We supply blood banks and cell-culture laboratories that separate up to 4 litres at a time and have only bench space for it.
We need a refrigerated benchtop centrifuge, 3,000 a year.

1. Four places, each for a 1,000 mL bottle (150 g empty) of liquid up to 1.2 g/mL. With inserts, each place takes at least 20 conical 15 mL tubes (17 mm body) or 8 conical 50 mL tubes (30 mm body).
2. At least 3,500 × g at the bottom of the vessel. Layers must settle square to the vessel's axis, so that the upper one can be drawn off.
3. Holds 4 °C at full speed in a 23 °C room, and precools the empty chamber to −5 °C.
4. Stands on a bench 800 mm deep, in a gap 850 mm wide. Closed height at most 400 mm, so that shorter staff can reach in; with the lid open it clears a shelf 950 mm above the bench.
5. At most 145 kg, the bench's rating.
6. Runs from 120 V single phase at no more than 16 A, through an IEC C20 inlet.
7. The rotor goes on at any angle and comes off without tools, and can't be left unfastened. Without its vessels and their holders it lifts out with at most 130 N. Faster rotors will follow, so the machine must know which one is fitted.
8. The lid stays locked while the rotor turns. After a power failure, samples can be taken out without tools. Closing takes one hand and at most 70 N.
9. Meets IEC 61010-2-020, including containment of a burst rotor, and stops itself when badly loaded.
10. Vessels are closed against aerosols. Whatever a leaking vessel wets first comes out by hand and stands autoclaving at 121 °C. The chamber is wiped with 70% ethanol, and spills must not reach the electrics.

**Design reasoning**

**What the loads look like**

Layers that settle square to the vessel need vessels that swing out. With the bucket floor at 209 mm radius and 4,200 rpm, the field is 1.118 × 10⁻⁵ × 20.9 × 4,200² = 4,122 × g. Tube bottoms sit 2.8 mm further in and still see about 4,070 × g.

A full bottle weighs 1.2 + 0.15 = 1.35 kg. Bucket, cap and latch add at most 1.9 kg. At a mean radius of about 0.16 m and 440 rad/s, each place pulls 3.25 × 0.16 × 440² ≈ 100 kN. If one flies off, it carries ½ × 3.25 × (0.16 × 440)² ≈ 8 kJ. These two figures shape the rotor and the guard.

**Choices that set the layout**

| Question | Chosen | Alternative | Why it loses |
|---|---|---|---|
| Rotor | swinging buckets | fixed-angle holes | sediment settles on a slant |
| Cooling unit | beside the chamber | under the bowl | the 180 mm compressor lifts the bowl's floor from 110 to 201 mm; closed height becomes 452 mm |
| Bucket plan | six-sided, 109 × 147 mm | round, 109 mm | at the same radial depth it holds π/4 × 109² × 103 = 0.96 L, and 19 tubes at 24 mm pitch already need 113 mm |
| Rotor fastening | self-closing pawls | central screw | can be left loose |
| Lid lock | motor-driven hooks | solenoid bolts | don't draw the lid onto its gasket |

The chamber stands on the left and the cooling bay on the right. Air enters at the right side and leaves at the rear, so both must stay clear.

**Carrying 100 kN per bucket**

Each bucket hangs by two open slots on 40 mm trunnions. The flat part of the bearing is 9 mm long, so the pressure is 50,000 / (40 × 9) = 139 MPa. Thick cheeks lead this into the bucket's walls.

Buckets are forged 7075-T6. Steel is 2.8 times as dense, and each extra kilogram adds 0.16 × 440² ≈ 31 kN. The four-armed cross is forged 17-4PH, because it needs strength in a wet chamber.

The bucket's room is about 13,000 mm² at the rim and 103 mm deep: 1.28 L after draft and floor radius. Adapters take 24 small tubes or 10 large ones. A latch pulls the cap down over dead centre onto a 3.5 mm O-ring in a 2.6 mm gap, a squeeze of up to 26%.

**A rotor that fastens itself**

The hub seats on a 35° cone and a 30 mm spigot. Its mouth folds two pawls inward, and they spring out over its top edge. That edge slopes at 15°, nearly square to the line to each pawl's pivot, so lift can't turn them. Speed throws them further out.

Two pointed pins carry the torque. They find two of 20 countersinks on a 25.5 mm radius. The pitch is 8.0 mm and the countersinks are 8.5 mm wide, so no flat is left to land on. A button in the lifting knob draws the pawls in. Six holes in the hub's flange give the rotor's code to a pick-up below.

**Guard, lid and lock**

An 8 mm S355 ring surrounds the bowl. Its openings lie below 62 mm or above 271 mm; the walls of the swung buckets sweep 147 to 269 mm. Their latch pins reach 276 mm, so the two pipe openings, which start at 271 mm, still need a cover.

The lid is a 3 mm steel plate under a moulded skin, with foam and a liner below. Two hooks on one shaft pull its strikers down and stop at dead centre, where a push on the lid can't turn them. The gearmotor then backs off 90°, so a cord at the left side can turn the hooks back against only a spring. A window over the rotor's axis shows whether it still turns.

**Cold in, water out**

A copper coil runs three times round the bowl on a 0.5 mm copper band, which spreads the cold over the 1 mm stainless wall. Foam covers band and coil. A rubber boot closes the bowl onto the motor. Kerbs round the striker slots and a drained gutter above the boards deal with spills on the deck, except at the gas spring's slot, which still needs a kerb.

**Pieces and processes at 3,000 a year**

| Pieces | Material | Process | What it asks |
|---|---|---|---|
| Base, walls, lid plate, brackets | S235 | laser, bend, weld, coat | holes clear of bends |
| Deck, left cover | DC01 | laser, bend, coat | simple folds |
| Guard ring | S355 | laser, roll, weld | openings outside the rotor's plane |
| Other covers, lid skin, bezel, panel, gutter | PC-ABS V0 | injection moulding | even walls, draft, cored bosses |
| Caps; latches; adapters | PEI; PPSU; PP | injection moulding | few slides; all stand 121 °C |
| Cross; buckets | 17-4PH; 7075-T6 | forging, then machining | draft, stock on the fits |
| Drive head, hub, plunger | 17-4PH | turning; head and hub ground | thread reliefs |
| Knob; button | 303; 6061-T6 | turning | plain round forms |
| Pawls; hooks | 420; 450 HB wear steel | laser cutting | rounded roots |
| Bowl | 304 | deep drawing | generous radii |
| Coil and pipes | copper | tube bending | radius of at least two diameters |
| Feet, gasket, boot | NBR, EPDM | rubber moulding | even sections |
| Lid liner; lid foam | ABS V0; foam | thermoforming; die cutting | draft; plain outline |

Bought: a 750 W induction motor, 500 W compressor, condenser, expansion valve, fans, gas spring, lock gearmotor, touchscreen, sensors and the C20 inlet with filter, fuse and switch.

**Order of assembly**

1. Weld the chassis, then fit the feet and the cooling bay's front.
2. Shrink the drive head onto the motor shaft and pin it. Add pawls once it is cold, then lower the motor onto its rubber mounts.
3. Fit inlet, cooling units, lock, gutter and boards.
4. Lower the bowl with its coil and foam, then braze and charge the circuit.
5. Fit front cover, deck, side cover, boot and gasket.
6. Drop in the rotor and hang the buckets.
7. Pin on the lid and gas spring, then fit the left cover.

The motor can come out later through the bowl: its flange is 184 mm wide and the hole 192 mm.

**Check against the brief**

| Need | Verdict |
|---|---|
| 1 Capacity | tubes: met, 24 (20 asked) or 10 (8 asked), with two adapters of each kind supplied; bottle: not shown, one that fits the 1.28 L room and the cap is still to be chosen |
| 2 Field, square layers | field: met, about 4,070 × g at the tube bottoms against 3,500; square layers: met on the bottle's axis by the 90° swing, missed at its sides (about 19° at the floor) and in the outermost tubes, where they slant by about 15° or more |
| 3 Temperature | to be tested, once the rotor's air drag has been set against the compressor's cooling power |
| 4 Space | met: 746 mm wide (gap 850), 690 mm deep (about 720 open, bench 800), 361 mm high (at most 400), about 840 mm open (shelf 950) |
| 5 Mass | met: about 120 kg, or 125 with full bottles, on a bench rated for 145 |
| 6 Supply | to be tested: 1,450 / 120 = 12.1 A if the motor's drive corrects its power factor, a stage that the power board must still be given; wired for 13.3 A |
| 7 Rotor | any angle, no tools, self-fastening and coded: met; lift of about 110 N, with 130 allowed, is an estimate to be tested |
| 8 Lid | hand release: met, the hooks need 30° of the 90° left free; lock: missed if the cord is pulled while the rotor turns; closing force, estimated at 60 N of the permitted 70, to be tested |
| 9 Safety standard | lid: missed while the cord can open it over a turning rotor and an aged gas spring can drop it; containment (once the guard ring's pipe openings are covered) and imbalance cut-out to be tested |
| 10 Hygiene | removable, autoclavable pieces: met, in PP, PEI, PPSU, silicone and anodised aluminium; aerosol seal, spill paths (once the gas spring's slot has its kerb) and the ABS liner's resistance to ethanol to be tested |

Weak spots that stay open:

- Estimated peak stresses are 177 MPa in the bucket (yield 503) and 336 MPa in the cross (yield 1,000 if aged to H1025). Both factors fall just short of 3 at one spot, which needs more metal, then overspeed and fatigue tests on autoclaved pieces. The cross's drawing must call for H1025.
- A swinging bucket's bottom edge passes the bowl with less than 10 mm to spare; the motor's sway on its rubber mounts has to be worked out against that.
- Buckets are matched in fours, so one can't be replaced alone; ask the buyer whether spare sets will do.
- With buckets on, the rotor takes about 185 N to lift; they should come off first, and a label must say so.

To be done next. None of it is in the model that follows yet; 1 and 2 hold up its release, 3 only the adapters' moulds and the choice of bottle.

1. The gas spring has only 5 to 10 N in hand at the grip, so an aged spring will need replacing. Before that it can drop the lid on someone's arms, so add a stay that catches the open lid by itself and that the closing hand can free. Where it sits has to be worked out: with the lid open, the gas spring's tube still ends about 94 mm below the deck, so a locking sleeve there would be out of the hand's reach.
2. The release cord works even if the rotor still turns. The user must look through the window first, which protects nobody who forgets: a bolt must block the cord until the rotor stands still, even without mains. What drives it during the run-down has to be worked out.
3. Ask the buyer whether slanted layers in the outermost tubes and at the bottle's sides are acceptable. Pockets fanned out from the rotor's axis would cure the tubes, but hold fewer tubes than need 1 asks for.

design.py (build123d, millimetres) builds the pieces and their assembly, and ends with product, the parts list, where each made piece names the folder of its shop programs. Its other words: bodies: what moves as one, the first standing still; joins: how the copies of a body hold; joints: a tree, each at 0 in the pose drawn; after: joints that move first; stops: copies that meet at the end of a range; loops: pins that close a linkage; followers: pushed along until they touch; springs: their two ends; cables: drawn only; order: each copy with the way it comes from, and how far; show: about six seconds of the product at work; carries: the load of its use; yearly: how many are made in a year; spec: the ratings, loads, sizes and flows of such a product; turn: leaves its place by turning; harnesses: wires and cables with their ends, holds and runs, cut to length; tolerances: datums, sizes and fits that matter, by piece. Part 1 of 3:

FILE: design.py
"""Refrigerated benchtop centrifuge, 4 x 1000 mL, with a swinging-bucket rotor. The rotor's axis is x = y = 0."""
from functools import cache
from math import atan2, cos, degrees, radians, sin, sqrt, tan

from build123d import *


X, Y, Z = Vector(1, 0, 0), Vector(0, 1, 0), Vector(0, 0, 1)
ADD, CUT, KEEP = Mode.ADD, Mode.SUBTRACT, Mode.INTERSECT
SIDES = (-1, 1)

# Chassis
LEFT, RIGHT, FRONT, REAR = -277, 456, -282, 288
FOOT_D, FOOT_H, SLEEVE = 50, 15, 4
FEET = [(x, y) for y in (-252, 255) for x in (-240, 254, 426)]
BASE_T, PLATE_T, DECK_T = 6, 3, 1.5
FLOOR, DECK = FOOT_H + BASE_T, 310
WALL_TOP = DECK - DECK_T
FLANGE, FLANGE_HOLE, TAB_X, TAB_W = 28, 20, 210, 36
FLANGE_YS = (FRONT + FLANGE_HOLE, REAR - FLANGE_HOLE)
DECK_SCREWS = [(s * TAB_X, y, DECK) for s in SIDES for y in FLANGE_YS]
SIDE_SCREWS = [(y, z) for y in FLANGE_YS for z in (50, 270)]
RING_R, RING_T = 266, 8
BOWL_R, BOWL_T, BOWL_Z, BOWL_HOLE = 242, 1, 110, 192  # the motor lifts out through the hole
BOWL_TOP, BOWL_RIM, BOWL_EARTH = WALL_TOP - 4, RING_R - 3, 45  # the cold flange touches neither deck nor ring
RING_GAPS = [(a, 8, 271, WALL_TOP) for a in (16.5, 343.5)] + [(BOWL_EARTH, 5, 288, WALL_TOP)] + [(a, 10, FLOOR, 62) for a in (45, 225, 315)]  # angle, span, z, z: pipes, cables, air
GROMMET_X, GROMMET_Z, GROMMET_D, SEAM = 220, 50, 40, 295
GROMMETS = [(s * GROMMET_X, FRONT, GROMMET_Z) for s in SIDES]

# Covers
WALL, DRAFT = 3, 0.6
HALF, BAY_LEFT, BAY_RIGHT, SKIRT = 283, 284.5, 463, 13
WAIST, TUCK_LOW, TUCK_HIGH = 165, 4, 2  # the outer edges bow out at the waist
EAVE, CHEEK, BAY_TOP, SHOULDER = 324, 341, 326, 25
NOSE_Y, NOSE_Z, LEAN, SWEEP = -370, 143, 12, 30
FACE = Plane((0, NOSE_Y, NOSE_Z), X, (0, -cos(radians(LEAN)), sin(radians(LEAN))))
RIM_HALF, RIM_R = 246, 42
RECESS_HALF, RECESS_Z, RECESS_R, RECESS = 236, 155, 32, 16
BEZEL_TOP, BEZEL_SUNK, BEZEL_T = 281, 3.5, 2.5
PANEL_W, PANEL_H, PANEL_T, PANEL_MID = 438, 96, 3, 77.5
PANEL = Plane(FACE.from_local_coords((0, PANEL_MID, BEZEL_T - RECESS)), X, FACE.z_dir)
SCREEN_W, SCREEN_H, USB_AT = 155, 88, (-109, 2)
LAMP_X, LAMP_Z = 110, 131
LAMP_SEAT = Vector(LAMP_X, NOSE_Y + 13, LAMP_Z)
FRONT_BOSSES = [(s * x, z) for s in SIDES for x, z in ((260, 45), (260, 190), (256, DECK + 10))]  # the top screws come out over the deck
BAY_BOSSES = [(x, z) for x in (305, 432) for z in (45, 295)]

# Lid, hinges and gas spring
LID_Z, LID_SKIRT, LID_FRONT, LID_REAR, PAD_TOP, CROWN, TOP = 318, 314, -276, 320, 348, 353, 361
TONGUE_HALF, TONGUE_Z, PORT_D = RECESS_HALF - 2.5, 277, 36
LID_BOSSES = [(s * x, y) for s in SIDES for x, y in ((200, -285), (225, -130), (225, 130), (215, 285))]
LUG_H, LUG_T, LUG_GAP, PIN_D = 17, 6, 1, 8
LID_FOAM, FOAM_D, LINER_R, LINER_T, PANE_D, SIGHT_D = 8, 420, 216, 2, 60, PORT_D - 10
HINGE, HINGE_X, LID_OPEN = Vector(0, REAR + LUG_H, LID_Z - LUG_H), 243, 55
RIB_W, RIB_H, RIB_ENDS = 5, 15, (-265, 314)
STRUT_FOOT, STRUT_HEAD = Vector(-250, 215, FLOOR + LUG_H), Vector(-250, 205, LID_Z - LUG_H)
STRUT = Plane(STRUT_HEAD, X, STRUT_FOOT - STRUT_HEAD)  # rod down, so that the oil damps the end of the stroke
STRUT_L, STRUT_TUBE = (STRUT_HEAD - STRUT_FOOT).length, 160
STROKE = (HINGE + (STRUT_HEAD - HINGE).rotate(Axis.X, -LID_OPEN) - STRUT_FOOT).length - STRUT_L

# Lid lock
LOCK_Y, LOCK_Z, LOCK_D, LOCK_OPEN = FRONT - 20, 256, 14, 30
HOOK_X, HOOK_T, HOOK_R, BAR = 140, 5, 34, 7
BEARING_X, GEARMOTOR_X, BRACKET_HOLE = 160, 192, (20, 22)
SHAFT_ENDS, SHAFT_SOCKET, SHAFT_LAP, SPACER_L = (-188, 168), 16, 6, 16
DRIVE_D, DRIVE_PIN, DRIVE_PIN_X, LOST_MOTION = 8, 4, -185, 90
SWITCH_HOLE, GEARMOTOR_HOLE, STRIKER_W, STRIKER_T, HOOK_BACK = (4.75, 16), 12, 42, 5, 17
LOCK_SPRING, SPRING_EYE, SPRING_ANCHOR = (8, 0.9), Vector(HOOK_X, LOCK_Y - 8, LOCK_Z - 20), Vector(HOOK_X, FRONT + PLATE_T, 230)
GUTTER_ENDS, GUTTER_W, GUTTER_Z, GUTTER_TOP, GUTTER_FALL, GUTTER_T = (-190, 277), 38, 203, 222, 6, 2
GUTTER_SCREWS, DRAIN_AT, KERB_TOP = [Vector(x, FRONT, GUTTER_Z - 4) for x in (-94.5, 236)], Vector(271.5, FRONT - 9, GUTTER_Z), DECK + 3.5
HOOK_STOP = LOCK_Z + ((FRONT - LOCK_Y) * cos(radians(LOCK_OPEN)) - HOOK_BACK) / sin(radians(LOCK_OPEN))
CORD_EYE, CORD_GUIDE, PLUG_AT = (10.5, 33), Vector(-156, FRONT + PLATE_T + LUG_H, 280), Vector(LEFT - DECK_T, -170, 280)

# Drive
MOUNTS, MOUNT_H, MOTOR_FLANGE = [(a * 57, b * 57) for a in SIDES for b in SIDES], 25, 6
MOTOR_Z, MOTOR_R, MOTOR_H, MOTOR_NOSE_R, MOTOR_SHAFT_D = FLOOR + MOUNT_H, 68, 100, 42, 20
MOTOR_SOCKETS = [(X, "JST VH 3", 12, 8.7), (-Y, "JST XH 5", 15, 5.9)]  # side, plug, width, height
SOCKET_Z, SOCKET_L = 24, 8
PROBE_AT, PROBE_L, SENSOR_AT = Vector(-52, -110, BOWL_Z), 22, Vector(-80, 0, MOTOR_Z + MOTOR_FLANGE)
SENSOR_TAPS = [(SENSOR_AT.X, s * 16) for s in SIDES]

# Rotor coupling; heights from the trunnions
ROTOR_Z = 208
HEAD_R, HEAD_BOTTOM, HEAD_FLANGE, HEAD_TOP, CROSS_PIN_Z = 15, -56, -36, 40, -47
HUB_R, HUB_BOTTOM, HUB_TOP, CONE_R, CONE = 21, -34, 32, 20, 35
CONE_SLOPE, RAMP_SLOPE = tan(radians(CONE / 2)), tan(radians(15))
TORQUE_R, TORQUE_HOLES, SLOT_W, SLOT_Z, SEAL_Z = 25.5, 20, 6.4, -1, -12
CODE_R, CODE_ANGLES = 36, (0, 30, 90)
PAWL_T, PAWL_R, PAWL_Z, PAWL_SPRING_R, PAWL_SPRING_Z, PAWL_PLAY = 6, 10, 6, 3.6, -11, 0.7
PAWL_SPRING, BUTTON_SPRING = (4.5, 0.5, 14), (9, 0.8, 12)  # outside, wire, fitted length
KNOB_R, KNOB_ROOF, KNOB_SEAT, KNOB_TOP, KNOB_HOLES_R, PRESS = 31, 48, 54, 62, 19, 4

# Cross and buckets; a bucket's x points away from the rotor's axis
CROSS_H, ARM_W, WEB_R, TIP_R, ARM_HOLE_R = 44, 13, 35, 203, 170
PIVOT_R, SWUNG_R, FORK = 147, 209, 100
TRUNNION_D, SLOT_Y, SLOT_CORNER, JOURNAL_Y, ROOT_RISE, ROOT_H = 40, 78, 5, 92, 12, CROSS_H - 1.5
BUCKET_FLOOR, RIM, STEP, LUG_Z = PIVOT_R - SWUNG_R, 41, 34, 27
BUCKET_WALL, BUCKET_BASE, BUCKET_DRAFT, MOUTH, CHEEK_Y = 6, 12, 1.2, 2.6, 93.4
FLAT_X, FLAT_SLANT, CORNER_R = 54.5, 66, 18
CAP_T, CAP_FLANGE, CAP_TOP, CAP_REACH, CORD = 2.2, RIM + 2.6, 86, PIVOT_R - 11.5, 3.5
LATCH_Z, LATCH_X, LATCH_TIP, LATCH_T, LATCH_PIN, LATCH_OPEN, LATCH_OVER = RIM + 11, FLAT_X + 6.6, -84, 3.5, 5, 80, 185.5
ADAPTER_TOP = 20
PLACES = [Rot(0, 0, 45 + 90 * k) * Pos(PIVOT_R, 0, ROTOR_Z) for k in range(4)]
TRUNNIONS = [place * Pos(0, 0, -ROTOR_Z) * Rot(90 * s, 0, 0) for place in PLACES for s in SIDES]

# Cooling
COIL_D, COIL_PITCH, COIL_TOP, TAIL_Y, LINE_D, BEND_R, LAGGING = 10, 60, 286, 76, 6, 20, 8
BAND_R, BAND_T, BAND_ENDS, BAND_SEAM, BAND_WRAP = BOWL_R + BOWL_T + 0.1, 0.5, (137, 296), 11, 358
COIL_R = BAND_R + BAND_T + COIL_D / 2
COMPRESSOR_AT, COMPRESSOR_FEET = Vector(372, -130, FLOOR), [(a * 55, b * 100) for a in SIDES for b in SIDES]
SUCTION, DISCHARGE = Vector(372, -TAIL_Y, 225), Vector(402, -150, 225)
CONDENSER_AT, CONDENSER_HOLES = Vector(368, REAR - PLATE_T, 160), [(a * 68, b * 120) for a in SIDES for b in SIDES]
HOT_IN, LIQUID_OUT = Vector(402, 185, 250), Vector(315, 190, 50)
DRIER_AT, VALVE_AT, COIL_IN = (Vector(315, TAIL_Y, z) for z in (95, 185, 225))
FAN_AT, FAN_HOLES = CONDENSER_AT - Y * 80, [(a * 62, b * 62) for a in SIDES for b in SIDES]
ACCESS_AT, CUT_OUT_AT = Vector(350, -170, 215), DRIER_AT + (0, -16, 16)
COIL_FOOT, LOOP_Z, LOOP_W = COIL_TOP - 2 * COIL_PITCH, 130, 60  # deep loops let the compressor sway
SUCTION_LOOP = [SUCTION + (x, y, z - SUCTION.Z) for x, way in ((-LOOP_W, 1), (0, -1)) for y, z in ((0, COIL_TOP), (LOOP_W, COIL_TOP), (LOOP_W, LOOP_Z))[::way]]
HOT_LINE = [DISCHARGE, *((HOT_IN.X, y, z) for y, z in ((DISCHARGE.Y, COIL_TOP), (0, COIL_TOP), (0, LOOP_Z), (LOOP_W, LOOP_Z), (LOOP_W, COIL_TOP), (HOT_IN.Y, COIL_TOP))), HOT_IN]
LIQUID_LINE = [LIQUID_OUT, (DRIER_AT.X, TAIL_Y, LIQUID_OUT.Z), DRIER_AT]

# Electrics
BOARD_H, BOARD_T, BOARD_RIM, STANDOFF = 130, 1.6, 6, 12
POWER, CONTROL = (Plane((x, FRONT + PLATE_T - STANDOFF, 135), X, -Y) for x in (10, -145))
POWER_HOLES, CONTROL_HOLES = ([(x, s * (BOARD_H / 2 - BOARD_RIM)) for x in xs for s in SIDES] for xs in ((-92, -52, 31, 158, 206), (-38, 38)))
BOARD_POSTS = [plane.location * Pos(p) for plane, places in ((POWER, POWER_HOLES), (CONTROL, CONTROL_HOLES)) for p in places]
MODULE_AT, MODULE_Z, MODULE_T, MODULE_HOLES = (-4.2, -24.6), 5, 5, [(s * 19, 0) for s in SIDES]
MODULE_PINS = [(MODULE_AT[0] + x, MODULE_AT[1] - 12.6) for x in (-20.55, -15.85, -11.15, -6.45, 0.05, 6.55, 11.25, 15.95, 20.65)]  # SDIP-25L
SINK_W, SINK_L, SINK_H, SINK_BASE, SINK_FAN = 60, 50, 26, 6, 10
SINK_FINS = [(0, 2), *((s * x, t) for s in SIDES for x, t in ((5.6, 2), (11.2, 2), (19.5, 7.4), (29, 2)))]  # place, thickness
SINK_TAPS = [(a * 20, b * 20, SINK_H) for a in SIDES for b in SIDES]
SINK_POSTS = [(-25.5, 21), (25.5, 21), (8.4, -20)]
POST_HOLES, KEY_HOLES = ([(MODULE_AT[0] + x, MODULE_AT[1] + y) for x, y in places] for places in (SINK_POSTS, MODULE_HOLES))
INLET_AT, RESISTOR_AT, RESISTOR_SPAN = Vector(225, REAR, 90), Vector(400, 95, FLOOR), 190
EARTHS = [Vector(*p, FLOOR) for p in ((238, 175), (288, -235), (0, 160), (-213, 238), (-250, -200))]  # inlet, compressor, motor, deck, left cover
STUDS = {"hinge": ("Rear wall", Vector(-10, REAR, 280), Y, PLATE_T), "lid": ("Lid plate", Vector(-210, HINGE.Y, LID_Z), -Z, PLATE_T),  # earth studs: sheet, place, way, thickness
         "deck": ("Deck", Vector(-135, 262, WALL_TOP), -Z, DECK_T), "left": ("Left cover", Vector(LEFT, -160, 150), X, DECK_T),
         "bowl": ("Bowl", Vector(BOWL_RIM - 7, 0, BOWL_TOP - BOWL_T).rotate(Axis.Z, BOWL_EARTH), -Z, BOWL_T), "corner": ("Rear wall", Vector(215, REAR - PLATE_T, 240), -Y, PLATE_T)}
SCREEN_SOCKETS = [(Vector(-SCREEN_W / 2 - 14, y, -5), pins) for y, pins in ((-28, 4), (30, 5))]  # mouth, pins: JST XH
WALL_TIES = {"mains": (243, 115, -Z), "drive": (55, 42, X), "foot": (150, 42, X), "sensors": (-GROMMET_X, 100, -Z), "lock": (-225, 205, Z)}
FLOOR_TIES = {"right": (GROMMET_X, -242, Y), "bay": (272, -122, Y), "middle": (287, 0, Y), "rear": (280, 130, Y), "port": (165, -165, Y - X), "motor": (130, -60, Y),
              "left": (-GROMMET_X, -242, Y), "gap": (-165, -165, X + Y), "ring": (-115, -115, X + Y)}
TIES = {**{name: (Vector(x, FRONT, z), -Y, along) for name, (x, z, along) in WALL_TIES.items()}, **{name: (Vector(x, y, FLOOR), Z, along) for name, (x, y, along) in FLOOR_TIES.items()},
        "deck": (Vector(-178, REAR - PLATE_T, 165), -Y, -Z), "hinge": (Vector(-65, REAR, 280), Y, X), "lid": (Vector(-155, HINGE.Y, LID_Z), -Z, X)}
TIE_HOSTS = ["Front wall-1"] * len(WALL_TIES) + ["Base-1"] * len(FLOOR_TIES) + ["Rear wall-1"] * 2 + ["Lid plate-1"]

ROCKER_UP, ROCKER_THROW, ROCKER_WELL, STEM_L, NOSE_R, ROCKER_PLUNGER_L = 16, 22, 8, 15, 2, 8
BLADE_DEPTH, BLADE_TILT, BLADE_T, BLADE_W, CONTACT_ARM = 18, 15, 0.8, 6, 8
ROCKER_AT, STEM = INLET_AT + Z * ROCKER_UP, (-Y).rotate(Axis.X, ROCKER_THROW / 2)
NOSE_REACH = (BLADE_DEPTH * cos(radians(BLADE_TILT)) - BLADE_T - NOSE_R) / cos(radians(BLADE_TILT + ROCKER_THROW / 2)) + NOSE_R
ROCKER_SPRING = (2 * NOSE_R, 0.5, NOSE_REACH - ROCKER_PLUNGER_L)  # outside, wire, fitted length
ROCKER_PLUNGER_AT = ROCKER_AT + STEM * ROCKER_SPRING[2]


def outline(points):
    """A face through corners (x, y) or (x, y, radius)."""
    face = Face(Wire.make_polygon([p[:2] for p in points]))
    face = face if face.normal_at().Z > 0 else Face(Wire.make_polygon([p[:2] for p in points[::-1]]))
    for x, y, radius in (p for p in points if len(p) > 2):
        face = face.fillet_2d(radius, [face.vertices().sort_by_distance((x, y, 0))[0]])
    return face


def oblong(x0, y0, x1, y1, *radius):
    return outline([(x, y, *radius) for x, y in ((x0, y0), (x1, y0), (x1, y1), (x0, y1))])


def centred(w, h, *radius):
    return oblong(-w / 2, -h / 2, w / 2, h / 2, *radius)


def flipped(points):
    return [(-x, *rest) for x, *rest in points[::-1]]


def mirrored(points):
    return outline(points + flipped(points))


def pad(face, plane, start, end, mode=ADD, taper=0):
    """Extrudes a face of the plane from start to end along its normal."""
    face = plane.offset(start) * face
    return extrude(face if end > start else -face, abs(end - start), taper=taper, mode=mode)


def block(x0, x1, y0, y1, z0, z1, mode=ADD):
    return pad(oblong(x0, y0, x1, y1), Plane.XY, z0, z1, mode)


def rods(d, places, along, length, mode=ADD, taper=0):
    """Round posts from the places; a taper narrows them."""
    planes, end = [Plane(Vector(p), z_dir=along) for p in places], d / 2 - length * tan(radians(taper))
    add([Solid.make_cone(d / 2, end, length, p) if taper else Solid.make_cylinder(d / 2, length, p) for p in planes], mode=mode)


def holes(d, places, along, depth, taper=0):
    rods(d, places, along, depth, CUT, taper)


def turned(profile):
    """A body of revolution about z from corners (r, z)."""
    with BuildPart() as body:
        revolve(Plane.XZ * outline(profile), Axis.Z)
    return body.part


def stepped(*steps, bore=0):
    """A round body from steps (diameter, from z, to z)."""
    return turned([(bore / 2, steps[0][1]), *((d / 2, z) for d, *ends in steps for z in ends), (bore / 2, steps[-1][2])])


def groove(r, z0, z1):
    add(stepped((2 * r + 20, z0, z1), bore=2 * r), mode=CUT)


def circle_of(radius, count, z, start=0):
    return [Vector(radius, 0, z).rotate(Axis.Z, start + 360 * k / count) for k in range(count)]


def folded(points, t):
    """The section of a sheet that lies left of a line with square corners; inner bend radius t."""
    points, near, far = [Vector(p) for p in points], [], []
    lefts = [Z.cross(b - a).normalized() * t for a, b in zip(points, points[1:])]
    for p, a, b in zip(points[1:], lefts, lefts[1:]):
        radii = (2 * t, t) if a.cross(b).Z > 0 else (t, 2 * t)
        near.append((p.X, p.Y, radii[0]))
        far.append(((p + a + b).X, (p + a + b).Y, radii[1]))
    ends = [(p.X, p.Y) for p in (points[-1], points[-1] + lefts[-1], points[0] + lefts[0], points[0])]
    return outline(near + ends[:2] + far[::-1] + ends[2:])


def face_y(z, depth=0):
    """The y of the leaning front at height z, or of a plane that deep behind it."""
    return NOSE_Y + (z - NOSE_Z) * tan(radians(LEAN)) + depth / cos(radians(LEAN))


def face_up(z):
    return (z - NOSE_Z) / cos(radians(LEAN))


def shoulder(half, t):
    """The eave and the slope above it, seen from the front, t inside the skin."""
    eave = EAVE - t * tan(radians(45 - SHOULDER / 2))
    return [(half - t, eave, 7 - t), (half - t - 100, eave + 100 * tan(radians(SHOULDER)))]


# ---- Chassis

BASE_TAPS = [(x, y, FLOOR) for x, y in FEET + MOUNTS] + [tuple(COMPRESSOR_AT + p) for p in COMPRESSOR_FEET]
BRACKETS = [Pos(x, LOCK_Y, LOCK_Z) * Rot(0, 180 * (x < 0), 0) for x in (BEARING_X, -BEARING_X, -GEARMOTOR_X)]
BRACKET_BOLTS = [(b * Pos(BRACKET_HOLE[0], FRONT - LOCK_Y, s * BRACKET_HOLE[1])).position for b in BRACKETS for s in SIDES]
REAR_TAPS = [INLET_AT + (s * 23, -PLATE_T, 0) for s in SIDES]
RESISTOR_TAPS = [RESISTOR_AT + Y * s * RESISTOR_SPAN / 2 for s in SIDES]


def stud_holes(sheet):
    for _, place, out, t in (stud for stud in STUDS.values() if stud[0] == sheet):
        holes(4, [place], -out, t)


def make_base():
    with BuildPart() as base:
        pad(oblong(LEFT, FRONT, RIGHT, REAR, 6), Plane.XY, FOOT_H, FLOOR)
        holes(6, BASE_TAPS, -Z, BASE_T)
        holes(4, RESISTOR_TAPS + EARTHS, -Z, BASE_T)
        holes(8, [(x, y, FLOOR) for x, y in ((DRIER_AT.X + 15, TAIL_Y), (SUCTION.X, -TAIL_Y))], -Z, BASE_T)  # the bay's drains
        with BuildSketch(Plane.XY.offset(FOOT_H)):  # motor air and drain
            with PolarLocations(55, 12):
                SlotOverall(60, 7)
        extrude(amount=BASE_T, mode=CUT)
    return base.part


def wall_blank(y, way):
    """A wall with its outside at y, end flanges and two tabs for the deck."""
    inner = y + way * FLANGE
    with BuildPart() as wall:
        pad(folded([(LEFT, inner), (LEFT, y), (RIGHT, y), (RIGHT, inner)][::way], PLATE_T), Plane.XY, FLOOR, WALL_TOP - 2)
        block(BAY_LEFT + 3, RIGHT - 10, y, y + way * PLATE_T, WALL_TOP - 2, BAY_TOP - 6)
        for x in (-TAB_X, TAB_X):
            block(x - TAB_W / 2 - PLATE_T, x + TAB_W / 2 + PLATE_T, y, inner, WALL_TOP - 9, WALL_TOP, CUT)
            pad(folded([(inner, WALL_TOP), (y, WALL_TOP), (y, WALL_TOP - 9)][::way], PLATE_T), Plane.YZ, x - TAB_W / 2, x + TAB_W / 2)
        holes(3, DECK_SCREWS, -Z, 6)
        holes(3, [(LEFT, *p) for p in SIDE_SCREWS], X, RIGHT - LEFT)
    return wall.part


def make_front_wall():
    with BuildPart() as wall:
        add(wall_blank(FRONT, 1))
        for s in SIDES:  # ears that close the cheeks; notches that stop the hooks
            pad(outline([(s * 237, 300), (s * 268, 300), (s * 268, 328, 3), (s * 248, 338, 3), (s * 237, 338, 3)]), Plane.XZ, -FRONT - PLATE_T, -FRONT)
            block(s * HOOK_X - 14, s * HOOK_X + 14, FRONT, FRONT + PLATE_T, HOOK_STOP, DECK, CUT)
        holes(5.5, [(x, FRONT, z) for x, z in FRONT_BOSSES + BAY_BOSSES], Y, PLATE_T)
        holes(5.5, BRACKET_BOLTS, Y, PLATE_T)
        holes(4.2, [p.position for p in BOARD_POSTS], Y, STANDOFF)
        holes(GROMMET_D, GROMMETS, Y, PLATE_T)
        holes(3, GUTTER_SCREWS, Y, PLATE_T)
        holes(3.5, [SPRING_ANCHOR + X * s * 3.5 for s in SIDES], -Y, PLATE_T)  # the lock spring hooks round the web between them
        with BuildSketch(Plane((110, FRONT, 178), X, Y)):  # lets the boards' warm air out to the condenser fan
            with GridLocations(64, 12, 3, 2):
                SlotOverall(56, 5)
        extrude(amount=PLATE_T, mode=CUT)
    return wall.part


def make_rear_wall():
    with BuildPart() as wall:
        add(wall_blank(REAR, -1))
        with BuildSketch(Plane(CONDENSER_AT, X, Y)):
            with GridLocations(64, 12, 2, 19):
                SlotOverall(58, 8)
        with BuildSketch(Plane(INLET_AT - Y * PLATE_T, X, Y)):
            Rectangle(34, 66)
        extrude(amount=PLATE_T, mode=CUT)
        holes(4.5, [CONDENSER_AT + (x, 0, z) for x, z in CONDENSER_HOLES], Y, PLATE_T)
        holes(3, REAR_TAPS, Y, PLATE_T)
        stud_holes("Rear wall")
    return wall.part


def make_guard_ring():
    with BuildPart() as ring:
        add(stepped((2 * (RING_R + RING_T), FLOOR, WALL_TOP), bore=2 * RING_R))
        for angle, span, z0, z1 in RING_GAPS:
            revolve(Rot(0, 0, angle - span / 2) * (Plane.XZ * oblong(RING_R - 1, z0, RING_R + RING_T + 1, z1)), Axis.Z, span, mode=CUT)
    return ring.part


def make_deck():
    with BuildPart() as deck:
        pad(folded([(LEFT, SEAM), (LEFT, WALL_TOP), (BAY_LEFT + 2, WALL_TOP), (BAY_LEFT + 2, BAY_TOP - WALL)], DECK_T), Plane.XZ, -REAR, -FRONT)
        for s in SIDES:
            block(s * 235.5, s * 269.5, FRONT, FRONT + 6, WALL_TOP, DECK, CUT)
        holes(2 * BOWL_R + 10, [Z * DECK], -Z, DECK_T)
        pad(oblong(STRUT_HEAD.X - 16, 186, STRUT_HEAD.X + 16, 256, 10), Plane.XY, WALL_TOP, DECK, CUT)
        holes(4, DECK_SCREWS, -Z, DECK_T)
        stud_holes("Deck")
    return deck.part


def make_left_cover():
    with BuildPart() as cover:
        pad(oblong(FRONT, FOOT_H, REAR, SEAM - 0.5, 2), Plane.YZ, LEFT - DECK_T, LEFT)
        holes(4, [(LEFT, *p) for p in SIDE_SCREWS], -X, DECK_T)
        stud_holes("Left cover")
        holes(12, [PLUG_AT], X, DECK_T)
    return cover.part


def make_foot():
    return turned([(9, 0), (FOOT_D / 2, 0, 4), (FOOT_D / 2 - 1, FOOT_H), (4.1, FOOT_H), (4.1, FOOT_H - SLEEVE - 0.4), (8.5, FOOT_H - SLEEVE - 0.4)])


def make_lug():
    with BuildPart() as lug:
        pad(mirrored([(11, -LUG_H), (10, 10, 9.5)]), Plane.XY, -LUG_T / 2, LUG_T / 2)
        Hole(PIN_D / 2 + 0.1)
    return lug.part


def make_hinge_bracket():
    with BuildPart() as bracket:
        pad(outline([(-5, -LUG_H), (85, -LUG_H), (85, 4 - LUG_H), (5, 10, 10), (-10, 10, 9.5), (-10, -5, 5)]), Plane.XY, -LUG_T / 2, LUG_T / 2)
        Hole(PIN_D / 2 + 0.1)
    return bracket.part


# ---- Covers

@cache
def front_form(t):
    """The front cover as a solid, t inside its skin: a leaning rim, from which the skin sweeps back all round."""
    spread, low = 120 / tan(radians(SWEEP)), t * tan(radians(SWEEP / 2))
    with BuildPart() as recess:
        pad(oblong(-RECESS_HALF - t, RECESS_Z - t, RECESS_HALF + t, 420, RECESS_R + t), Plane.XZ, -NOSE_Y + 2, -FRONT - 2, taper=DRAFT)
        pad(outline([(-400, 140), (face_y(140, RECESS + t), 140), (face_y(DECK - 1 - t, RECESS + t), DECK - 1 - t, 4 - t), (FRONT + 5, DECK - t), (FRONT + 5, 380), (-400, 380)]), Plane.YZ, -HALF, HALF, KEEP)
    with BuildPart() as form:
        pad(oblong(low - RIM_HALF - spread, low - spread, RIM_HALF + spread - low, 300 + spread, RIM_R + spread - low), FACE, -120 - t, -t, taper=90 - SWEEP)
        left = [(HALF - TUCK_LOW - t, SKIRT + t, 4 - t), (HALF - t, WAIST, 2000), *shoulder(HALF - TUCK_HIGH, t)]
        pad(outline([(HALF - t, SKIRT + t, 4 - t), *shoulder(HALF, t)] + flipped(left)), Plane.XZ, -FRONT, 400, KEEP, DRAFT)
        pad(outline([(FRONT, CHEEK - t), (face_y(CHEEK, 5 + t / 2), CHEEK - 1 - t, 8 - t), (face_y(CHEEK, t / 2 - 25), CHEEK - 31 - t), (-400, 400), (FRONT, 400)]), Plane.YZ, -HALF, HALF, CUT)
        add(recess.part, mode=CUT)
    return form.part


def shelled(form, places, along):
    """A moulded shell with cored bosses for M4 inserts."""
    with BuildPart() as bosses:
        rods(10, places, along, 90, taper=-0.5)
        add(form(WALL / 2), mode=KEEP)
        holes(5, places, along, 9)
        holes(5, [Vector(p) + along * 9 for p in places], along, 80, 0.5)
    with BuildPart() as shell:
        add(form(0))
        add(form(WALL), mode=CUT)
        add(bosses.part)
    return shell.part


def striker_slots(play):
    return [Pos(s * HOOK_X, LOCK_Y) * centred(STRIKER_W + 2 * play, STRIKER_T + 2 * play, play) for s in SIDES]


def make_front_cover():
    with BuildPart() as cover:
        add(shelled(front_form, [(x, FRONT, z) for x, z in FRONT_BOSSES], -Y))
        pad(oblong(-128, 164, 106, 264, 5), Plane.XZ, -NOSE_Y, 315, CUT)  # opening behind screen and socket
        rods(6.4, [LAMP_SEAT], -Y, 7.4, taper=-1)
        holes(3.1, [LAMP_SEAT], -Y, 12)
        for kerb, slot in zip(striker_slots(4.7), striker_slots(2.5)):  # kerbs lead spills past the slots
            pad(kerb, Plane.XY, DECK - 2, KERB_TOP, taper=1)
            pad(slot, Plane.XY, DECK - 5, KERB_TOP, CUT, -1)
        pad(Pos(DRAIN_AT.X, FRONT) * mirrored([(5.4, -15, 5), (5.7, 0)]), Plane.XY, SKIRT - 1, SKIRT + 5, CUT)  # for the drain pipe
        for x in range(-180, 181, 40):  # air inlets in the underside
            pad(outline([(x - 4, FRONT), (x - 2.3, FRONT - 30, 2), (x + 2.3, FRONT - 30, 2), (x + 4, FRONT)]), Plane.XY, SKIRT - 1, SKIRT + 5, CUT)
    return cover.part


def gutter_form(t):
    """The gutter as a solid, t inside its skin; its floor falls to the drain."""
    left, right = GUTTER_ENDS
    with BuildPart() as form:
        pad(oblong(left + t, FRONT - GUTTER_W + t, right - t, FRONT - t, 3 - t), Plane.XY, GUTTER_TOP, GUTTER_Z + t, taper=DRAFT)
        pad(outline([(left, GUTTER_Z + t), (DRAIN_AT.X - 8, GUTTER_Z + t), (left, GUTTER_Z + GUTTER_FALL + t)]), Plane.XZ, -FRONT, GUTTER_W - FRONT, CUT)
    return form.part


def make_gutter():  # roofs both boards and catches what runs in at the strikers or the deck's seam
    with BuildPart() as gutter:
        add(gutter_form(0))
        for x, _, z in GUTTER_SCREWS:  # forks that ride on the screws
            pad(Pos(x, z) * mirrored([(1.6, 1.5, 1.4), (1.8, -4), (5.5, -4, 1), (6, 12)]), Plane.XZ, -FRONT, GUTTER_T - FRONT)
        rods(7.9, [DRAIN_AT], -Z, 12, taper=DRAFT)
        add(gutter_form(GUTTER_T), mode=CUT)
        holes(5.4, [DRAIN_AT + Z * GUTTER_T], -Z, 15, DRAFT)
    return gutter.part


@cache
def bay_form(t):
    """The cooling bay's front as a solid, t inside its skin."""
    with BuildPart() as form:
        side = [(FRONT, -20), (t - 310, -20), (-356 + t, 150, 130 - t), (-324 + t, BAY_TOP - 0.5 - t, 13 - t), (FRONT, BAY_TOP - t)]
        pad(outline(side), Plane.YZ, BAY_LEFT, BAY_RIGHT + 1 - t / 3)
        end = form.faces().sort_by(Axis.X)[-1]
        chamfer([e for e in end.edges() if e.center().Y < FRONT - 1 and e.center().Z > 0], 8, 14, reference=end)
        right = [(BAY_RIGHT - TUCK_LOW - t, SKIRT + t), (BAY_RIGHT - t, WAIST, 2000), (BAY_RIGHT - TUCK_HIGH - t, CHEEK)]
        pad(outline([(BAY_LEFT + t, CHEEK), (BAY_LEFT + t, SKIRT + t), *right]), Plane.XZ, -FRONT, 400, KEEP, DRAFT)
    return form.part


def make_bay_front():
    return shelled(bay_form, [(x, FRONT, z) for x, z in BAY_BOSSES], -Y)


def side_line(t):
    """The side cover's section, t inside its skin."""
    x = RIGHT + WALL - t
    return [(x, FOOT_H), (x, BAY_TOP - 8 - t / 2, 5 - t), (RIGHT - 7 - t / 4, BAY_TOP - 1.8 - t, 5 - t), (BAY_LEFT, BAY_TOP - t)]


def make_side_cover():
    with BuildPart() as cover:
        pad(outline(side_line(0) + side_line(WALL)[::-1]), Plane.XZ, -REAR, -FRONT - 0.5)
        pad(oblong(FRONT + 0.5, 0, REAR, 400), Plane.YZ, BAY_LEFT, BAY_RIGHT, KEEP, DRAFT)
        with BuildSketch(Plane((RIGHT, -60, 150), Y, X)):  # air inlet
            with GridLocations(80, 14, 4, 12):
                SlotOverall(68, 6)
        extrude(amount=WALL, mode=CUT)
        holes(5, [(RIGHT, *p) for p in SIDE_SCREWS], X, WALL)
    return cover.part


BEZEL_RIM = RECESS - BEZEL_T - BEZEL_SUNK


def bezel_edge(inset, z):
    """The bezel's rim; z = 0 is the panel's seat."""
    half = RECESS_HALF - 1 - inset
    return Pos(0, 0, z) * mirrored([(half, face_up(RECESS_Z + 2.5) - PANEL_MID + inset, RECESS_R - inset), (half, face_up(BEZEL_TOP) - PANEL_MID - inset, 3)])


def panel_edge(grow, z):
    return Pos(0, 0, z) * mirrored([(PANEL_W / 2 + grow, s * (PANEL_H / 2 + grow), 13 + grow) for s in SIDES])


def bezel_dish():
    with BuildPart() as dish:
        loft([panel_edge(0.3, 0), panel_edge(0.4, PANEL_T), bezel_edge(1.5, BEZEL_RIM)], ruled=True)
    return dish.part


def make_bezel():
    with BuildPart() as bezel:
        loft([panel_edge(2, -BEZEL_T), panel_edge(2.6, 1), bezel_edge(0.2, BEZEL_RIM - 2.2), bezel_edge(0, BEZEL_RIM)], ruled=True)
        add(bezel_dish(), mode=CUT)
        pad(oblong(-126, -45, 88, 45, 1), Plane.XY, -BEZEL_T, 0, CUT)
    return bezel.part


def make_panel():
    with BuildPart() as panel:
        with BuildSketch():
            RectangleRounded(PANEL_W, PANEL_H, 13)
            Rectangle(SCREEN_W + 0.6, SCREEN_H + 0.6, mode=CUT)
            with Locations(USB_AT):
                RectangleRounded(15, 7.6, 1, mode=CUT)
        extrude(amount=PANEL_T)
    return panel.part


# ---- Lid

@cache
def lid_form(t):
    """The lid as a solid, t inside its skin, before its lower edge is trimmed."""
    with BuildPart() as scoop:  # the grip across the tongue
        pad(oblong(8 - TONGUE_HALF, face_up(TONGUE_Z + 6), TONGUE_HALF - 8, 260, 22), FACE, 0.5 - t, -7 - t, taper=60)
        pad(outline([(-400, 260), (face_y(CHEEK - 14, t) - 1, 260), (face_y(CHEEK - 14, t) + 0.5, 360), (-400, 360)]), Plane.YZ, -HALF, HALF, KEEP)
    with BuildPart() as form:
        with BuildSketch(Plane.YZ) as side:
            with BuildLine():
                crown = ThreePointArc((face_y(CHEEK - t, t), CHEEK - t), (20, CROWN - t), (LID_REAR - 1 - t, CHEEK + 3 - t))
                Polyline(crown @ 1, (LID_REAR + 1 - t, 270), (face_y(270, t), 270), crown @ 0)
            make_face()
            fillet(side.vertices().sort_by(Axis.Y)[-2:], 13 - t)
        extrude(amount=HALF, both=True)
        pad(mirrored([(TONGUE_HALF - t, -380), (TONGUE_HALF - t, LID_FRONT + t, 1 + t), (HALF + 1 - t, LID_FRONT + t, 8 - t), (HALF + 1 - t, LID_REAR + 3 - t, 24 - t)]), Plane.XY, 270, TOP, KEEP, DRAFT)
        pad(mirrored([(HALF - t, 270), *shoulder(HALF - TUCK_HIGH, t)]), Plane.XZ, -400, 400, KEEP)
        add(scoop.part, mode=CUT)
        pad(oblong(t / 2 - 72, t / 2 - 300, 72 - t / 2, -225 - t / 2, 30), Plane.XY, CHEEK - t, PAD_TOP - t, taper=50)  # pad to press the lid shut
    return form.part


@cache
def under_lid():
    """All that lies below the skin's edge."""
    with BuildPart() as lip:
        pad(mirrored([(TONGUE_HALF - 2, TONGUE_Z, 27), (TONGUE_HALF + 2, LID_Z)]), Plane.XZ, 300, 450)
        pad(outline([(-450, 270), (face_y(270, 3.2), 270), (face_y(BEZEL_TOP + 1, 3.2), BEZEL_TOP + 1), (face_y(BEZEL_TOP + 3, 13), BEZEL_TOP + 3), (face_y(LID_Z, 13), LID_Z), (-450, LID_Z)]), Plane.YZ, -HALF, HALF, KEEP)
    with BuildPart() as under:
        block(-400, 400, -440, 440, 200, LID_SKIRT)
        add(lip.part, mode=CUT)
    return under.part


def make_lid_skin():
    with BuildPart() as skin:
        add(shelled(lid_form, [(*p, LID_Z + PLATE_T) for p in LID_BOSSES], Z))
        add(under_lid(), mode=CUT)
        holes(PORT_D + 0.4, [Z * TOP], -Z, 20)
    return skin.part


def make_lid_plate():
    with BuildPart() as plate:
        pad(mirrored([(220, -310, 8), (220, LID_FRONT + 7, 8), (268, LID_FRONT + 7, 8), (268, LID_REAR - 3.6, 16)]), Plane.XY, LID_Z, LID_Z + PLATE_T)
        holes(5.5, [(*p, LID_Z) for p in LID_BOSSES], Z, PLATE_T)
        for slot in striker_slots(0.2):
            pad(slot, Plane.XY, LID_Z, LID_Z + PLATE_T, CUT)
        stud_holes("Lid plate")
        holes(SIGHT_D, [Z * LID_Z], Z, PLATE_T)
    return plate.part


def make_lid_rib():  # carries the gas spring's and the hinges' forces along the lid
    with BuildPart() as rib:
        pad(outline([(RIB_ENDS[0], 0), (RIB_ENDS[1], 0), (RIB_ENDS[1] - RIB_H, RIB_H), (RIB_ENDS[0] + RIB_H, RIB_H)]), Plane.YZ, -RIB_W / 2, RIB_W / 2)
    return rib.part


def make_lid_foam():  # keeps the chamber's cold off the steel plate
    return stepped((FOAM_D, 0, LID_FOAM), bore=PANE_D + 1)


def liner_form(t):
    return turned([(0, 0), (LINER_R - t, 0), (LINER_R - 1 - t, t - LID_FOAM - LINER_T, 5 - t), (0, t - LID_FOAM - LINER_T)])


def make_lid_liner():
    with BuildPart() as liner:
        add(liner_form(0))
        add(liner_form(LINER_T), mode=CUT)
        split(bisect_by=Plane.XY.offset(-0.2), keep=Keep.BOTTOM)  # room for the sealant
        Hole(SIGHT_D / 2)
    return liner.part


def make_pane():  # lies under the plate, so that a burst presses it onto its seat
    return stepped((PANE_D, 0, LID_FOAM))


PORT_ROOM = [(0, TOP - WALL), (PORT_D / 2 - 3.4, TOP - WALL, 1), (PORT_D / 2 - 3, LID_Z + PLATE_T)]


def make_view_port():
    return turned(PORT_ROOM + [(PORT_D / 2 - 0.4, LID_Z + PLATE_T), (PORT_D / 2, CROWN), (PORT_D / 2 + 6, CROWN), (PORT_D / 2 + 6, CROWN + 1.5), (PORT_D / 2 - 3, TOP, 3), (0, TOP)])


def make_striker():  # hangs through the lid plate by its shoulders, in line with the pull
    seat, half = LID_Z + PLATE_T - LOCK_Z, STRIKER_W / 2
    with BuildPart() as striker:
        with BuildSketch():
            add(mirrored([(half, HOOK_R - BAR, 1), (half, seat), (half + 20, seat), (half + 20, seat + 11, 4)]))
            add(oblong(-6, HOOK_R, 6, HOOK_R + 14, 1.5), mode=CUT)
        extrude(amount=STRIKER_T / 2, both=True)
    return striker.part


def make_hook():  # the ramp draws the lid down 3.5 mm onto a flat astride dead centre, where the heel meets the wall
    heel, (_, u, v) = FRONT - LOCK_Y, SPRING_EYE - (0, LOCK_Y, LOCK_Z)
    tail = [(u - 5, v - 5, 4.9), (u + 5, v - 5, 4.9), (u + 5, -12, 3), (heel, -12, 2), (heel, -6, 2), (HOOK_BACK, -2, 2)]
    beak = [(HOOK_BACK, HOOK_R + 10, 12), (-11, HOOK_R + 10, 3), (-11, HOOK_R + 2.5, 1.5), (-2.5, HOOK_R, 4), (4.5, HOOK_R, 2)]
    with BuildPart() as hook:
        pad(outline([*tail, *beak, (4.5, 12, 3), (-12, 12, 11)]), Plane.XY, -HOOK_T / 2, HOOK_T / 2)
        Hole(LOCK_D / 2 + 0.1)
        with Locations(CORD_EYE, (u, v)):  # eyes for the release cord and the spring
            Hole(1.8)
    return hook.part


def make_lock_shaft():  # the drive pin pushes the lap either way and then backs off, so that the cord pulls only against the spring
    with BuildPart() as shaft:
        rods(LOCK_D, [X * SHAFT_ENDS[0]], X, SHAFT_ENDS[1] - SHAFT_ENDS[0])
        holes(DRIVE_D + 0.2, [X * SHAFT_ENDS[0]], X, SHAFT_SOCKET)
        block(SHAFT_ENDS[0], SHAFT_ENDS[0] + SHAFT_LAP, -LOCK_D, DRIVE_PIN / 2, -LOCK_D, LOCK_D, CUT)
    return shaft.part


SWITCH_TAPS = [(0, a * SWITCH_HOLE[0], b * SWITCH_HOLE[1]) for a in SIDES for b in SIDES]


def make_lock_bracket():
    with BuildPart() as bracket:
        pad(folded([(28, FRONT - LOCK_Y), (0, FRONT - LOCK_Y), (0, -15)], PLATE_T), Plane.XY, -30, 30)
        for s in SIDES:  # room for the striker, either way up
            block(0, PLATE_T, -15, 8, s * (HOOK_R - BAR - 4), s * 30, CUT)
        holes(LOCK_D + 2, [(0, 0, 0)], X, PLATE_T)
        holes(3.4, [Z * s * GEARMOTOR_HOLE for s in SIDES], X, PLATE_T)
        holes(2, SWITCH_TAPS, X, PLATE_T)
        with BuildSketch(Plane((BRACKET_HOLE[0], FRONT - LOCK_Y, 0), Z, -Y)):  # slots to set the gasket's squeeze
            with GridLocations(2 * BRACKET_HOLE[1], 0, 2, 1):
                SlotOverall(7.5, 5.5)
        extrude(amount=PLATE_T, mode=CUT)
    return bracket.part


# ---- Chamber and cooling

BOWL_INSIDE = [(BOWL_R, BOWL_Z + BOWL_T, 24), (BOWL_R, BOWL_TOP, 5 + BOWL_T)]
BOWL_OUTSIDE = [(BOWL_R + BOWL_T, BOWL_Z, 24 + BOWL_T), (BOWL_R + BOWL_T, BOWL_TOP - BOWL_T, 5)]


def make_bowl():
    with BuildPart() as bowl:
        add(turned([(BOWL_HOLE / 2, BOWL_Z + BOWL_T), *BOWL_INSIDE, (BOWL_RIM, BOWL_TOP), (BOWL_RIM, BOWL_TOP - BOWL_T), *BOWL_OUTSIDE[::-1], (BOWL_HOLE / 2, BOWL_Z)]))
        holes(10, [PROBE_AT], Z, BOWL_T)
        stud_holes("Bowl")
    return bowl.part


def make_band():  # spreads the coil's cold over the bowl's thin wall; no tube crosses its seam, so it springs open and closes onto the bowl
    with BuildPart() as band:
        revolve(Plane.XZ * oblong(BAND_R, BAND_ENDS[0], BAND_R + BAND_T, BAND_ENDS[1]), Axis.Z, BAND_WRAP)
    return band.part


def make_gasket():  # the lip bends 2.5 mm; the solid back stops a slammed lid
    r, lip, back = BOWL_R, LID_Z + 2.5, LID_Z - 1
    return turned([(r - 2, 291), (r + 0.3, 291), (r + 0.3, DECK), (r + 13, DECK), (r + 13, back, 4), (r - 7, back), (r - 11, lip), (r - 21, lip, 5), (r - 21, DECK - 8), (r - 17, DECK - 8), (r - 14, back - 3), (r - 2.5, back - 3), (r - 2.5, DECK)])


BOOT_GRIP, BOOT_TOP = MOTOR_NOSE_R - 1.6, MOTOR_Z + MOTOR_H - 3
BOOT_INSIDE = [(BOOT_GRIP, BOOT_TOP), (BOOT_GRIP, 129), (91.8, 122.8, 4), (BOWL_HOLE / 2 - 1, BOWL_Z + BOWL_T)]


def make_boot():
    r, z = MOTOR_NOSE_R, BOWL_Z + BOWL_T
    return turned([(108, z), (108, z + 2.5), (97, z + 2.5), (93.7, 125, 6), (r + 2.5, 131), (r + 2.5, BOOT_TOP), *BOOT_INSIDE])


def bent(points):
    with BuildLine() as path:
        FilletPolyline(*points, radius=BEND_R)
    return path.wire()


def tube(path, d, wall=1):
    with BuildPart() as pipe:
        with BuildSketch(Plane(path @ 0, z_dir=path % 0)):
            Circle(d / 2)
            Circle(d / 2 - wall, mode=CUT)
        sweep(path=path)
    return pipe.part


def on_coil(angle, z):
    return Vector(COIL_R, 0, z).rotate(Axis.Z, angle)


COIL_START, COIL_TURNS = 26, (354, 38)  # angles of the first bend and of the two hairpins
TAIL_X = (COIL_R - TAIL_Y * sin(radians(COIL_START))) / cos(radians(COIL_START))
COIL_FEED = [COIL_IN, (COIL_IN.X, TAIL_Y, COIL_TOP), (TAIL_X, TAIL_Y, COIL_TOP)]
COIL_RETURN = [(TAIL_X, -TAIL_Y, COIL_TOP), *SUCTION_LOOP, SUCTION]


def coil_path():
    """Down beside the bowl, three times to and fro round it, and through a loop to the compressor."""
    ends = [COIL_START, *COIL_TURNS, 360 - COIL_START]
    with BuildLine() as path:
        add(bent([*COIL_FEED, (TAIL_X, TAIL_Y, COIL_FOOT), on_coil(COIL_START, COIL_FOOT)]))
        for k, (a, b) in enumerate(zip(ends, ends[1:])):
            z = COIL_FOOT + k * COIL_PITCH
            for half in (0, 2):
                arc = ThreePointArc(*(on_coil(a + (b - a) * (half + n) / 4, z) for n in range(3)))
            if b in COIL_TURNS:
                leg = Line(arc @ 1, arc @ 1 + arc % 1 * BEND_R)
                hairpin = TangentArc(leg @ 1, leg @ 1 + Z * COIL_PITCH, tangent=leg % 1)
                Line(hairpin @ 1, arc @ 1 + Z * COIL_PITCH)
        add(bent([on_coil(-COIL_START, COIL_TOP), *COIL_RETURN]))
    return path.wire()


def make_evaporator():
    return tube(coil_path(), COIL_D)


JACKET_Z, JACKET_R = BOWL_Z - 18, RING_R - 0.5
JACKET_OUTSIDE = [(JACKET_R - 3, JACKET_Z), (JACKET_R, COIL_TOP), (JACKET_R - 0.3, WALL_TOP)]
STUD_ROOM = Pos(STUDS["bowl"][1] - (8, 8, 15)) * Box(150, 150, 15, align=Align.MIN)


def jacket_form():
    with BuildPart() as form:
        add(turned([(BOWL_HOLE / 2 + 1, BOWL_Z), (BOWL_HOLE / 2 + 2, JACKET_Z), *JACKET_OUTSIDE, (BOWL_R + 9, WALL_TOP), (BOWL_R + 8, BOWL_TOP), (BOWL_RIM, BOWL_TOP), (BOWL_RIM, BOWL_TOP - BOWL_T), *BOWL_OUTSIDE[::-1]]))
        rods(60, circle_of(215, 4, JACKET_Z), -Z, JACKET_Z - FLOOR, taper=3)
        holes(16, [PROBE_AT], -Z, 20, -2)
        add(STUD_ROOM, mode=CUT)
    return form.part


def coil_room():
    with BuildPart() as room:
        with BuildSketch(Plane(COIL_IN)):
            Circle(COIL_D / 2 + 0.25)
        sweep(path=coil_path())
        add(stepped((2 * (BAND_R + BAND_T), *BAND_ENDS), bore=2 * BOWL_R + BOWL_T))
    return room.part


def make_jacket():  # closed-cell foam, foamed round bowl, band and coil, so that no air reaches them; the bowl stands on its legs
    with BuildPart() as jacket:
        add(jacket_form())
        add(coil_room(), mode=CUT)
    return jacket.part


def lagging(points, *fittings):
    """Foam tape wound on a cold pipe and its fittings, up to the jacket."""
    with BuildPart() as wrap:
        add(tube(bent(points), COIL_D + 2 * LAGGING, LAGGING))
        for cover, room in fittings:
            add(cover)
            add(room, mode=CUT)
        rods(2 * JACKET_R, [Z * FLOOR], Z, DECK, CUT)
    return wrap.part


def make_feed_lagging():
    return lagging(COIL_FEED, (Pos(VALVE_AT) * stepped((58, -8, 52), bore=COIL_D), Pos(VALVE_AT) * make_valve()))


def make_suction_lagging():
    return lagging(COIL_RETURN, (Pos(SUCTION) * stepped((29, -24, 12), bore=COIL_D), Pos(SUCTION) * stepped((COIL_D + 2.4, -24, 8))))


def make_hot_line():
    return tube(bent(HOT_LINE), LINE_D)


def make_liquid_line():
    return tube(bent(LIQUID_LINE), LINE_D)


# ---- Rotor coupling

def cone_z(r):
    return HUB_BOTTOM + (CONE_R - r) / CONE_SLOPE


SPIGOT_R = HEAD_R - 0.05
HEAD_OUTSIDE = [(SPIGOT_R - 2, HEAD_TOP), (SPIGOT_R, HEAD_TOP - 3), (SPIGOT_R, cone_z(SPIGOT_R)), (CONE_R + (HUB_BOTTOM - HEAD_FLANGE) * CONE_SLOPE, HEAD_FLANGE), (31, HEAD_FLANGE), (31, HEAD_BOTTOM)]
HEAD_GROOVE, HEAD_SOCKET, HEAD_BORE = (13.35, SEAL_Z - 1.3, SEAL_Z + 1.3), 36, MOTOR_SHAFT_D - 0.03  # shrunk onto the shaft


def make_drive_head():
    with BuildPart() as head:
        add(turned([(0, HEAD_TOP), *HEAD_OUTSIDE, (0, HEAD_BOTTOM)]))
        groove(*HEAD_GROOVE)
        holes(HEAD_BORE, [Z * HEAD_BOTTOM], Z, HEAD_SOCKET)
        block(-20, 20, -SLOT_W / 2, SLOT_W / 2, SLOT_Z, HEAD_TOP, CUT)
        holes(3, [(s * PAWL_R, -20, PAWL_Z) for s in SIDES], Y, 40)
        holes(5, circle_of(PAWL_SPRING_R, 2, PAWL_SPRING_Z), Z, 20)
        holes(5, circle_of(TORQUE_R, 2, HEAD_BOTTOM), Z, HEAD_FLANGE - HEAD_BOTTOM)
        holes(6, [(0, -40, CROSS_PIN_Z)], Y, 80)
    return head.part


TORQUE_PIN = [(0.1, 22), (2.51, 19), (2.51, 0.6), (2.2, 0)]


def make_torque_pin():  # its point turns the spindle into the nearest of the hub's countersinks
    return turned([(0, TORQUE_PIN[0][1]), *TORQUE_PIN, (0, 0)])


def make_pawl():  # the nose hooks over the hub's ramp square to the pivot, so lift can't turn it; the heel stops it when the rotor is off
    shank, nose = sqrt(HEAD_R ** 2 - PAWL_T ** 2 / 4) - PAWL_R, HUB_TOP + PAWL_PLAY - PAWL_Z
    hook = [(shank, nose, 0.5), (7.5, nose - (7.5 - shank) * RAMP_SLOPE, 0.4), (7.5, nose + 2, 1), (3.5, nose + 7, 1), (0, nose + 7, 1)]
    with BuildPart() as pawl:
        pad(outline([(-9.2, -3, 0.5), (-3, -3, 1), (0.5, -6.9, 1), (3.3, -6.9, 0.5), (4.3, 0, 5), *hook, (-2.5, 2.5, 2), (-9.2, 2.5, 0.5)]), Plane.XY, -PAWL_T / 2, PAWL_T / 2)
        Hole(1.6)
    return pawl.part

HUB_SEAT, HUB_FLANGE = HUB_R + 0.025, CODE_R + 3.5
HUB_OUTSIDE = [(HEAD_R, HUB_TOP), (19, HUB_TOP - 4 * RAMP_SLOPE), (20, HUB_TOP - 2), (20, CROSS_H / 2 - 3), (HUB_R - 0.3, CROSS_H / 2 - 3), (HUB_SEAT, CROSS_H / 2 - 4), (HUB_SEAT, -CROSS_H / 2), (HUB_FLANGE, -CROSS_H / 2), (HUB_FLANGE, HUB_BOTTOM)]
HUB_INSIDE = [(CONE_R, HUB_BOTTOM), (HEAD_R, cone_z(HEAD_R))]
HUB_RELIEF = (18.9, CROSS_H / 2 - 3, CROSS_H / 2)
PIN_SEAT, CODE_HOLES = (5.5, 9.5, 8.5), [p for a in CODE_ANGLES for p in circle_of(CODE_R, 2, HUB_BOTTOM, a)]  # seat: drill, depth, countersink


def make_hub():  # M40 x 1.5 for the knob
    d, depth, sunk = PIN_SEAT
    with BuildPart() as hub:
        add(turned(HUB_OUTSIDE + HUB_INSIDE))
        groove(*HUB_RELIEF)
        holes(d, circle_of(TORQUE_R, TORQUE_HOLES, HUB_BOTTOM), Z, depth)
        holes(sunk, circle_of(TORQUE_R, TORQUE_HOLES, HUB_BOTTOM), Z, 2, 45)  # they meet, so the rotor seats at any angle
        holes(4, CODE_HOLES, Z, 5)  # the rotor's code, which the pick-up reads only once the hub is seated
    return hub.part


KNOB_NECK = (23.5, CROSS_H / 2 + 5, KNOB_TOP - 5)
KNOB_OUTSIDE = [(26, CROSS_H / 2), (26.5, CROSS_H / 2 + 0.5), (26.5, KNOB_NECK[2]), (KNOB_R - 1, KNOB_NECK[2]), (KNOB_R, KNOB_NECK[2] + 1), (KNOB_R, KNOB_TOP - 1), (KNOB_R - 1, KNOB_TOP)]
BUTTON_D = 24


def make_knob():
    with BuildPart() as knob:
        add(turned([(0, CROSS_H / 2), *KNOB_OUTSIDE, (0, KNOB_TOP)]))
        groove(*KNOB_NECK)
        holes(38.4, [Z * KNOB_ROOF], -Z, 30)
        holes(40, [Z * (HUB_TOP + 4)], -Z, 30)  # M40 x 1.5
        holes(5.1, [Z * KNOB_ROOF], Z, 20)
        holes(BUTTON_D + 0.5, [Z * KNOB_SEAT], Z, 20)
        holes(5, circle_of(KNOB_HOLES_R, 4, KNOB_TOP), -Z, 5)
    return knob.part


BUTTON_Z, BUTTON_TOP = KNOB_SEAT + PRESS, KNOB_TOP + 18
BUTTON_SEAT, BUTTON_TAP = KNOB_SEAT + BUTTON_SPRING[2], 9.5
BUTTON_OUTSIDE = [(BUTTON_D / 2 - 1.5, BUTTON_TOP), (BUTTON_D / 2, BUTTON_TOP - 1.5), (BUTTON_D / 2, BUTTON_Z)]
BUTTON_GROOVES = [(BUTTON_D / 2 - 0.8, z, z + 2) for z in (KNOB_TOP + 6, KNOB_TOP + 11)]


def make_button():
    with BuildPart() as button:
        add(turned([(0, BUTTON_TOP), *BUTTON_OUTSIDE, (0, BUTTON_Z)]))
        for sizes in BUTTON_GROOVES:
            groove(*sizes)
        holes(10, [Z * BUTTON_SEAT], -Z, 10)
        holes(4, [Z * BUTTON_SEAT], Z, BUTTON_TAP)
        holes(3.3, [Z * BUTTON_SEAT], Z, BUTTON_TAP + 2)
    return button.part


PLUNGER_TIP, PLUNGER_TOP = PAWL_Z + 4.9, BUTTON_SEAT + 8
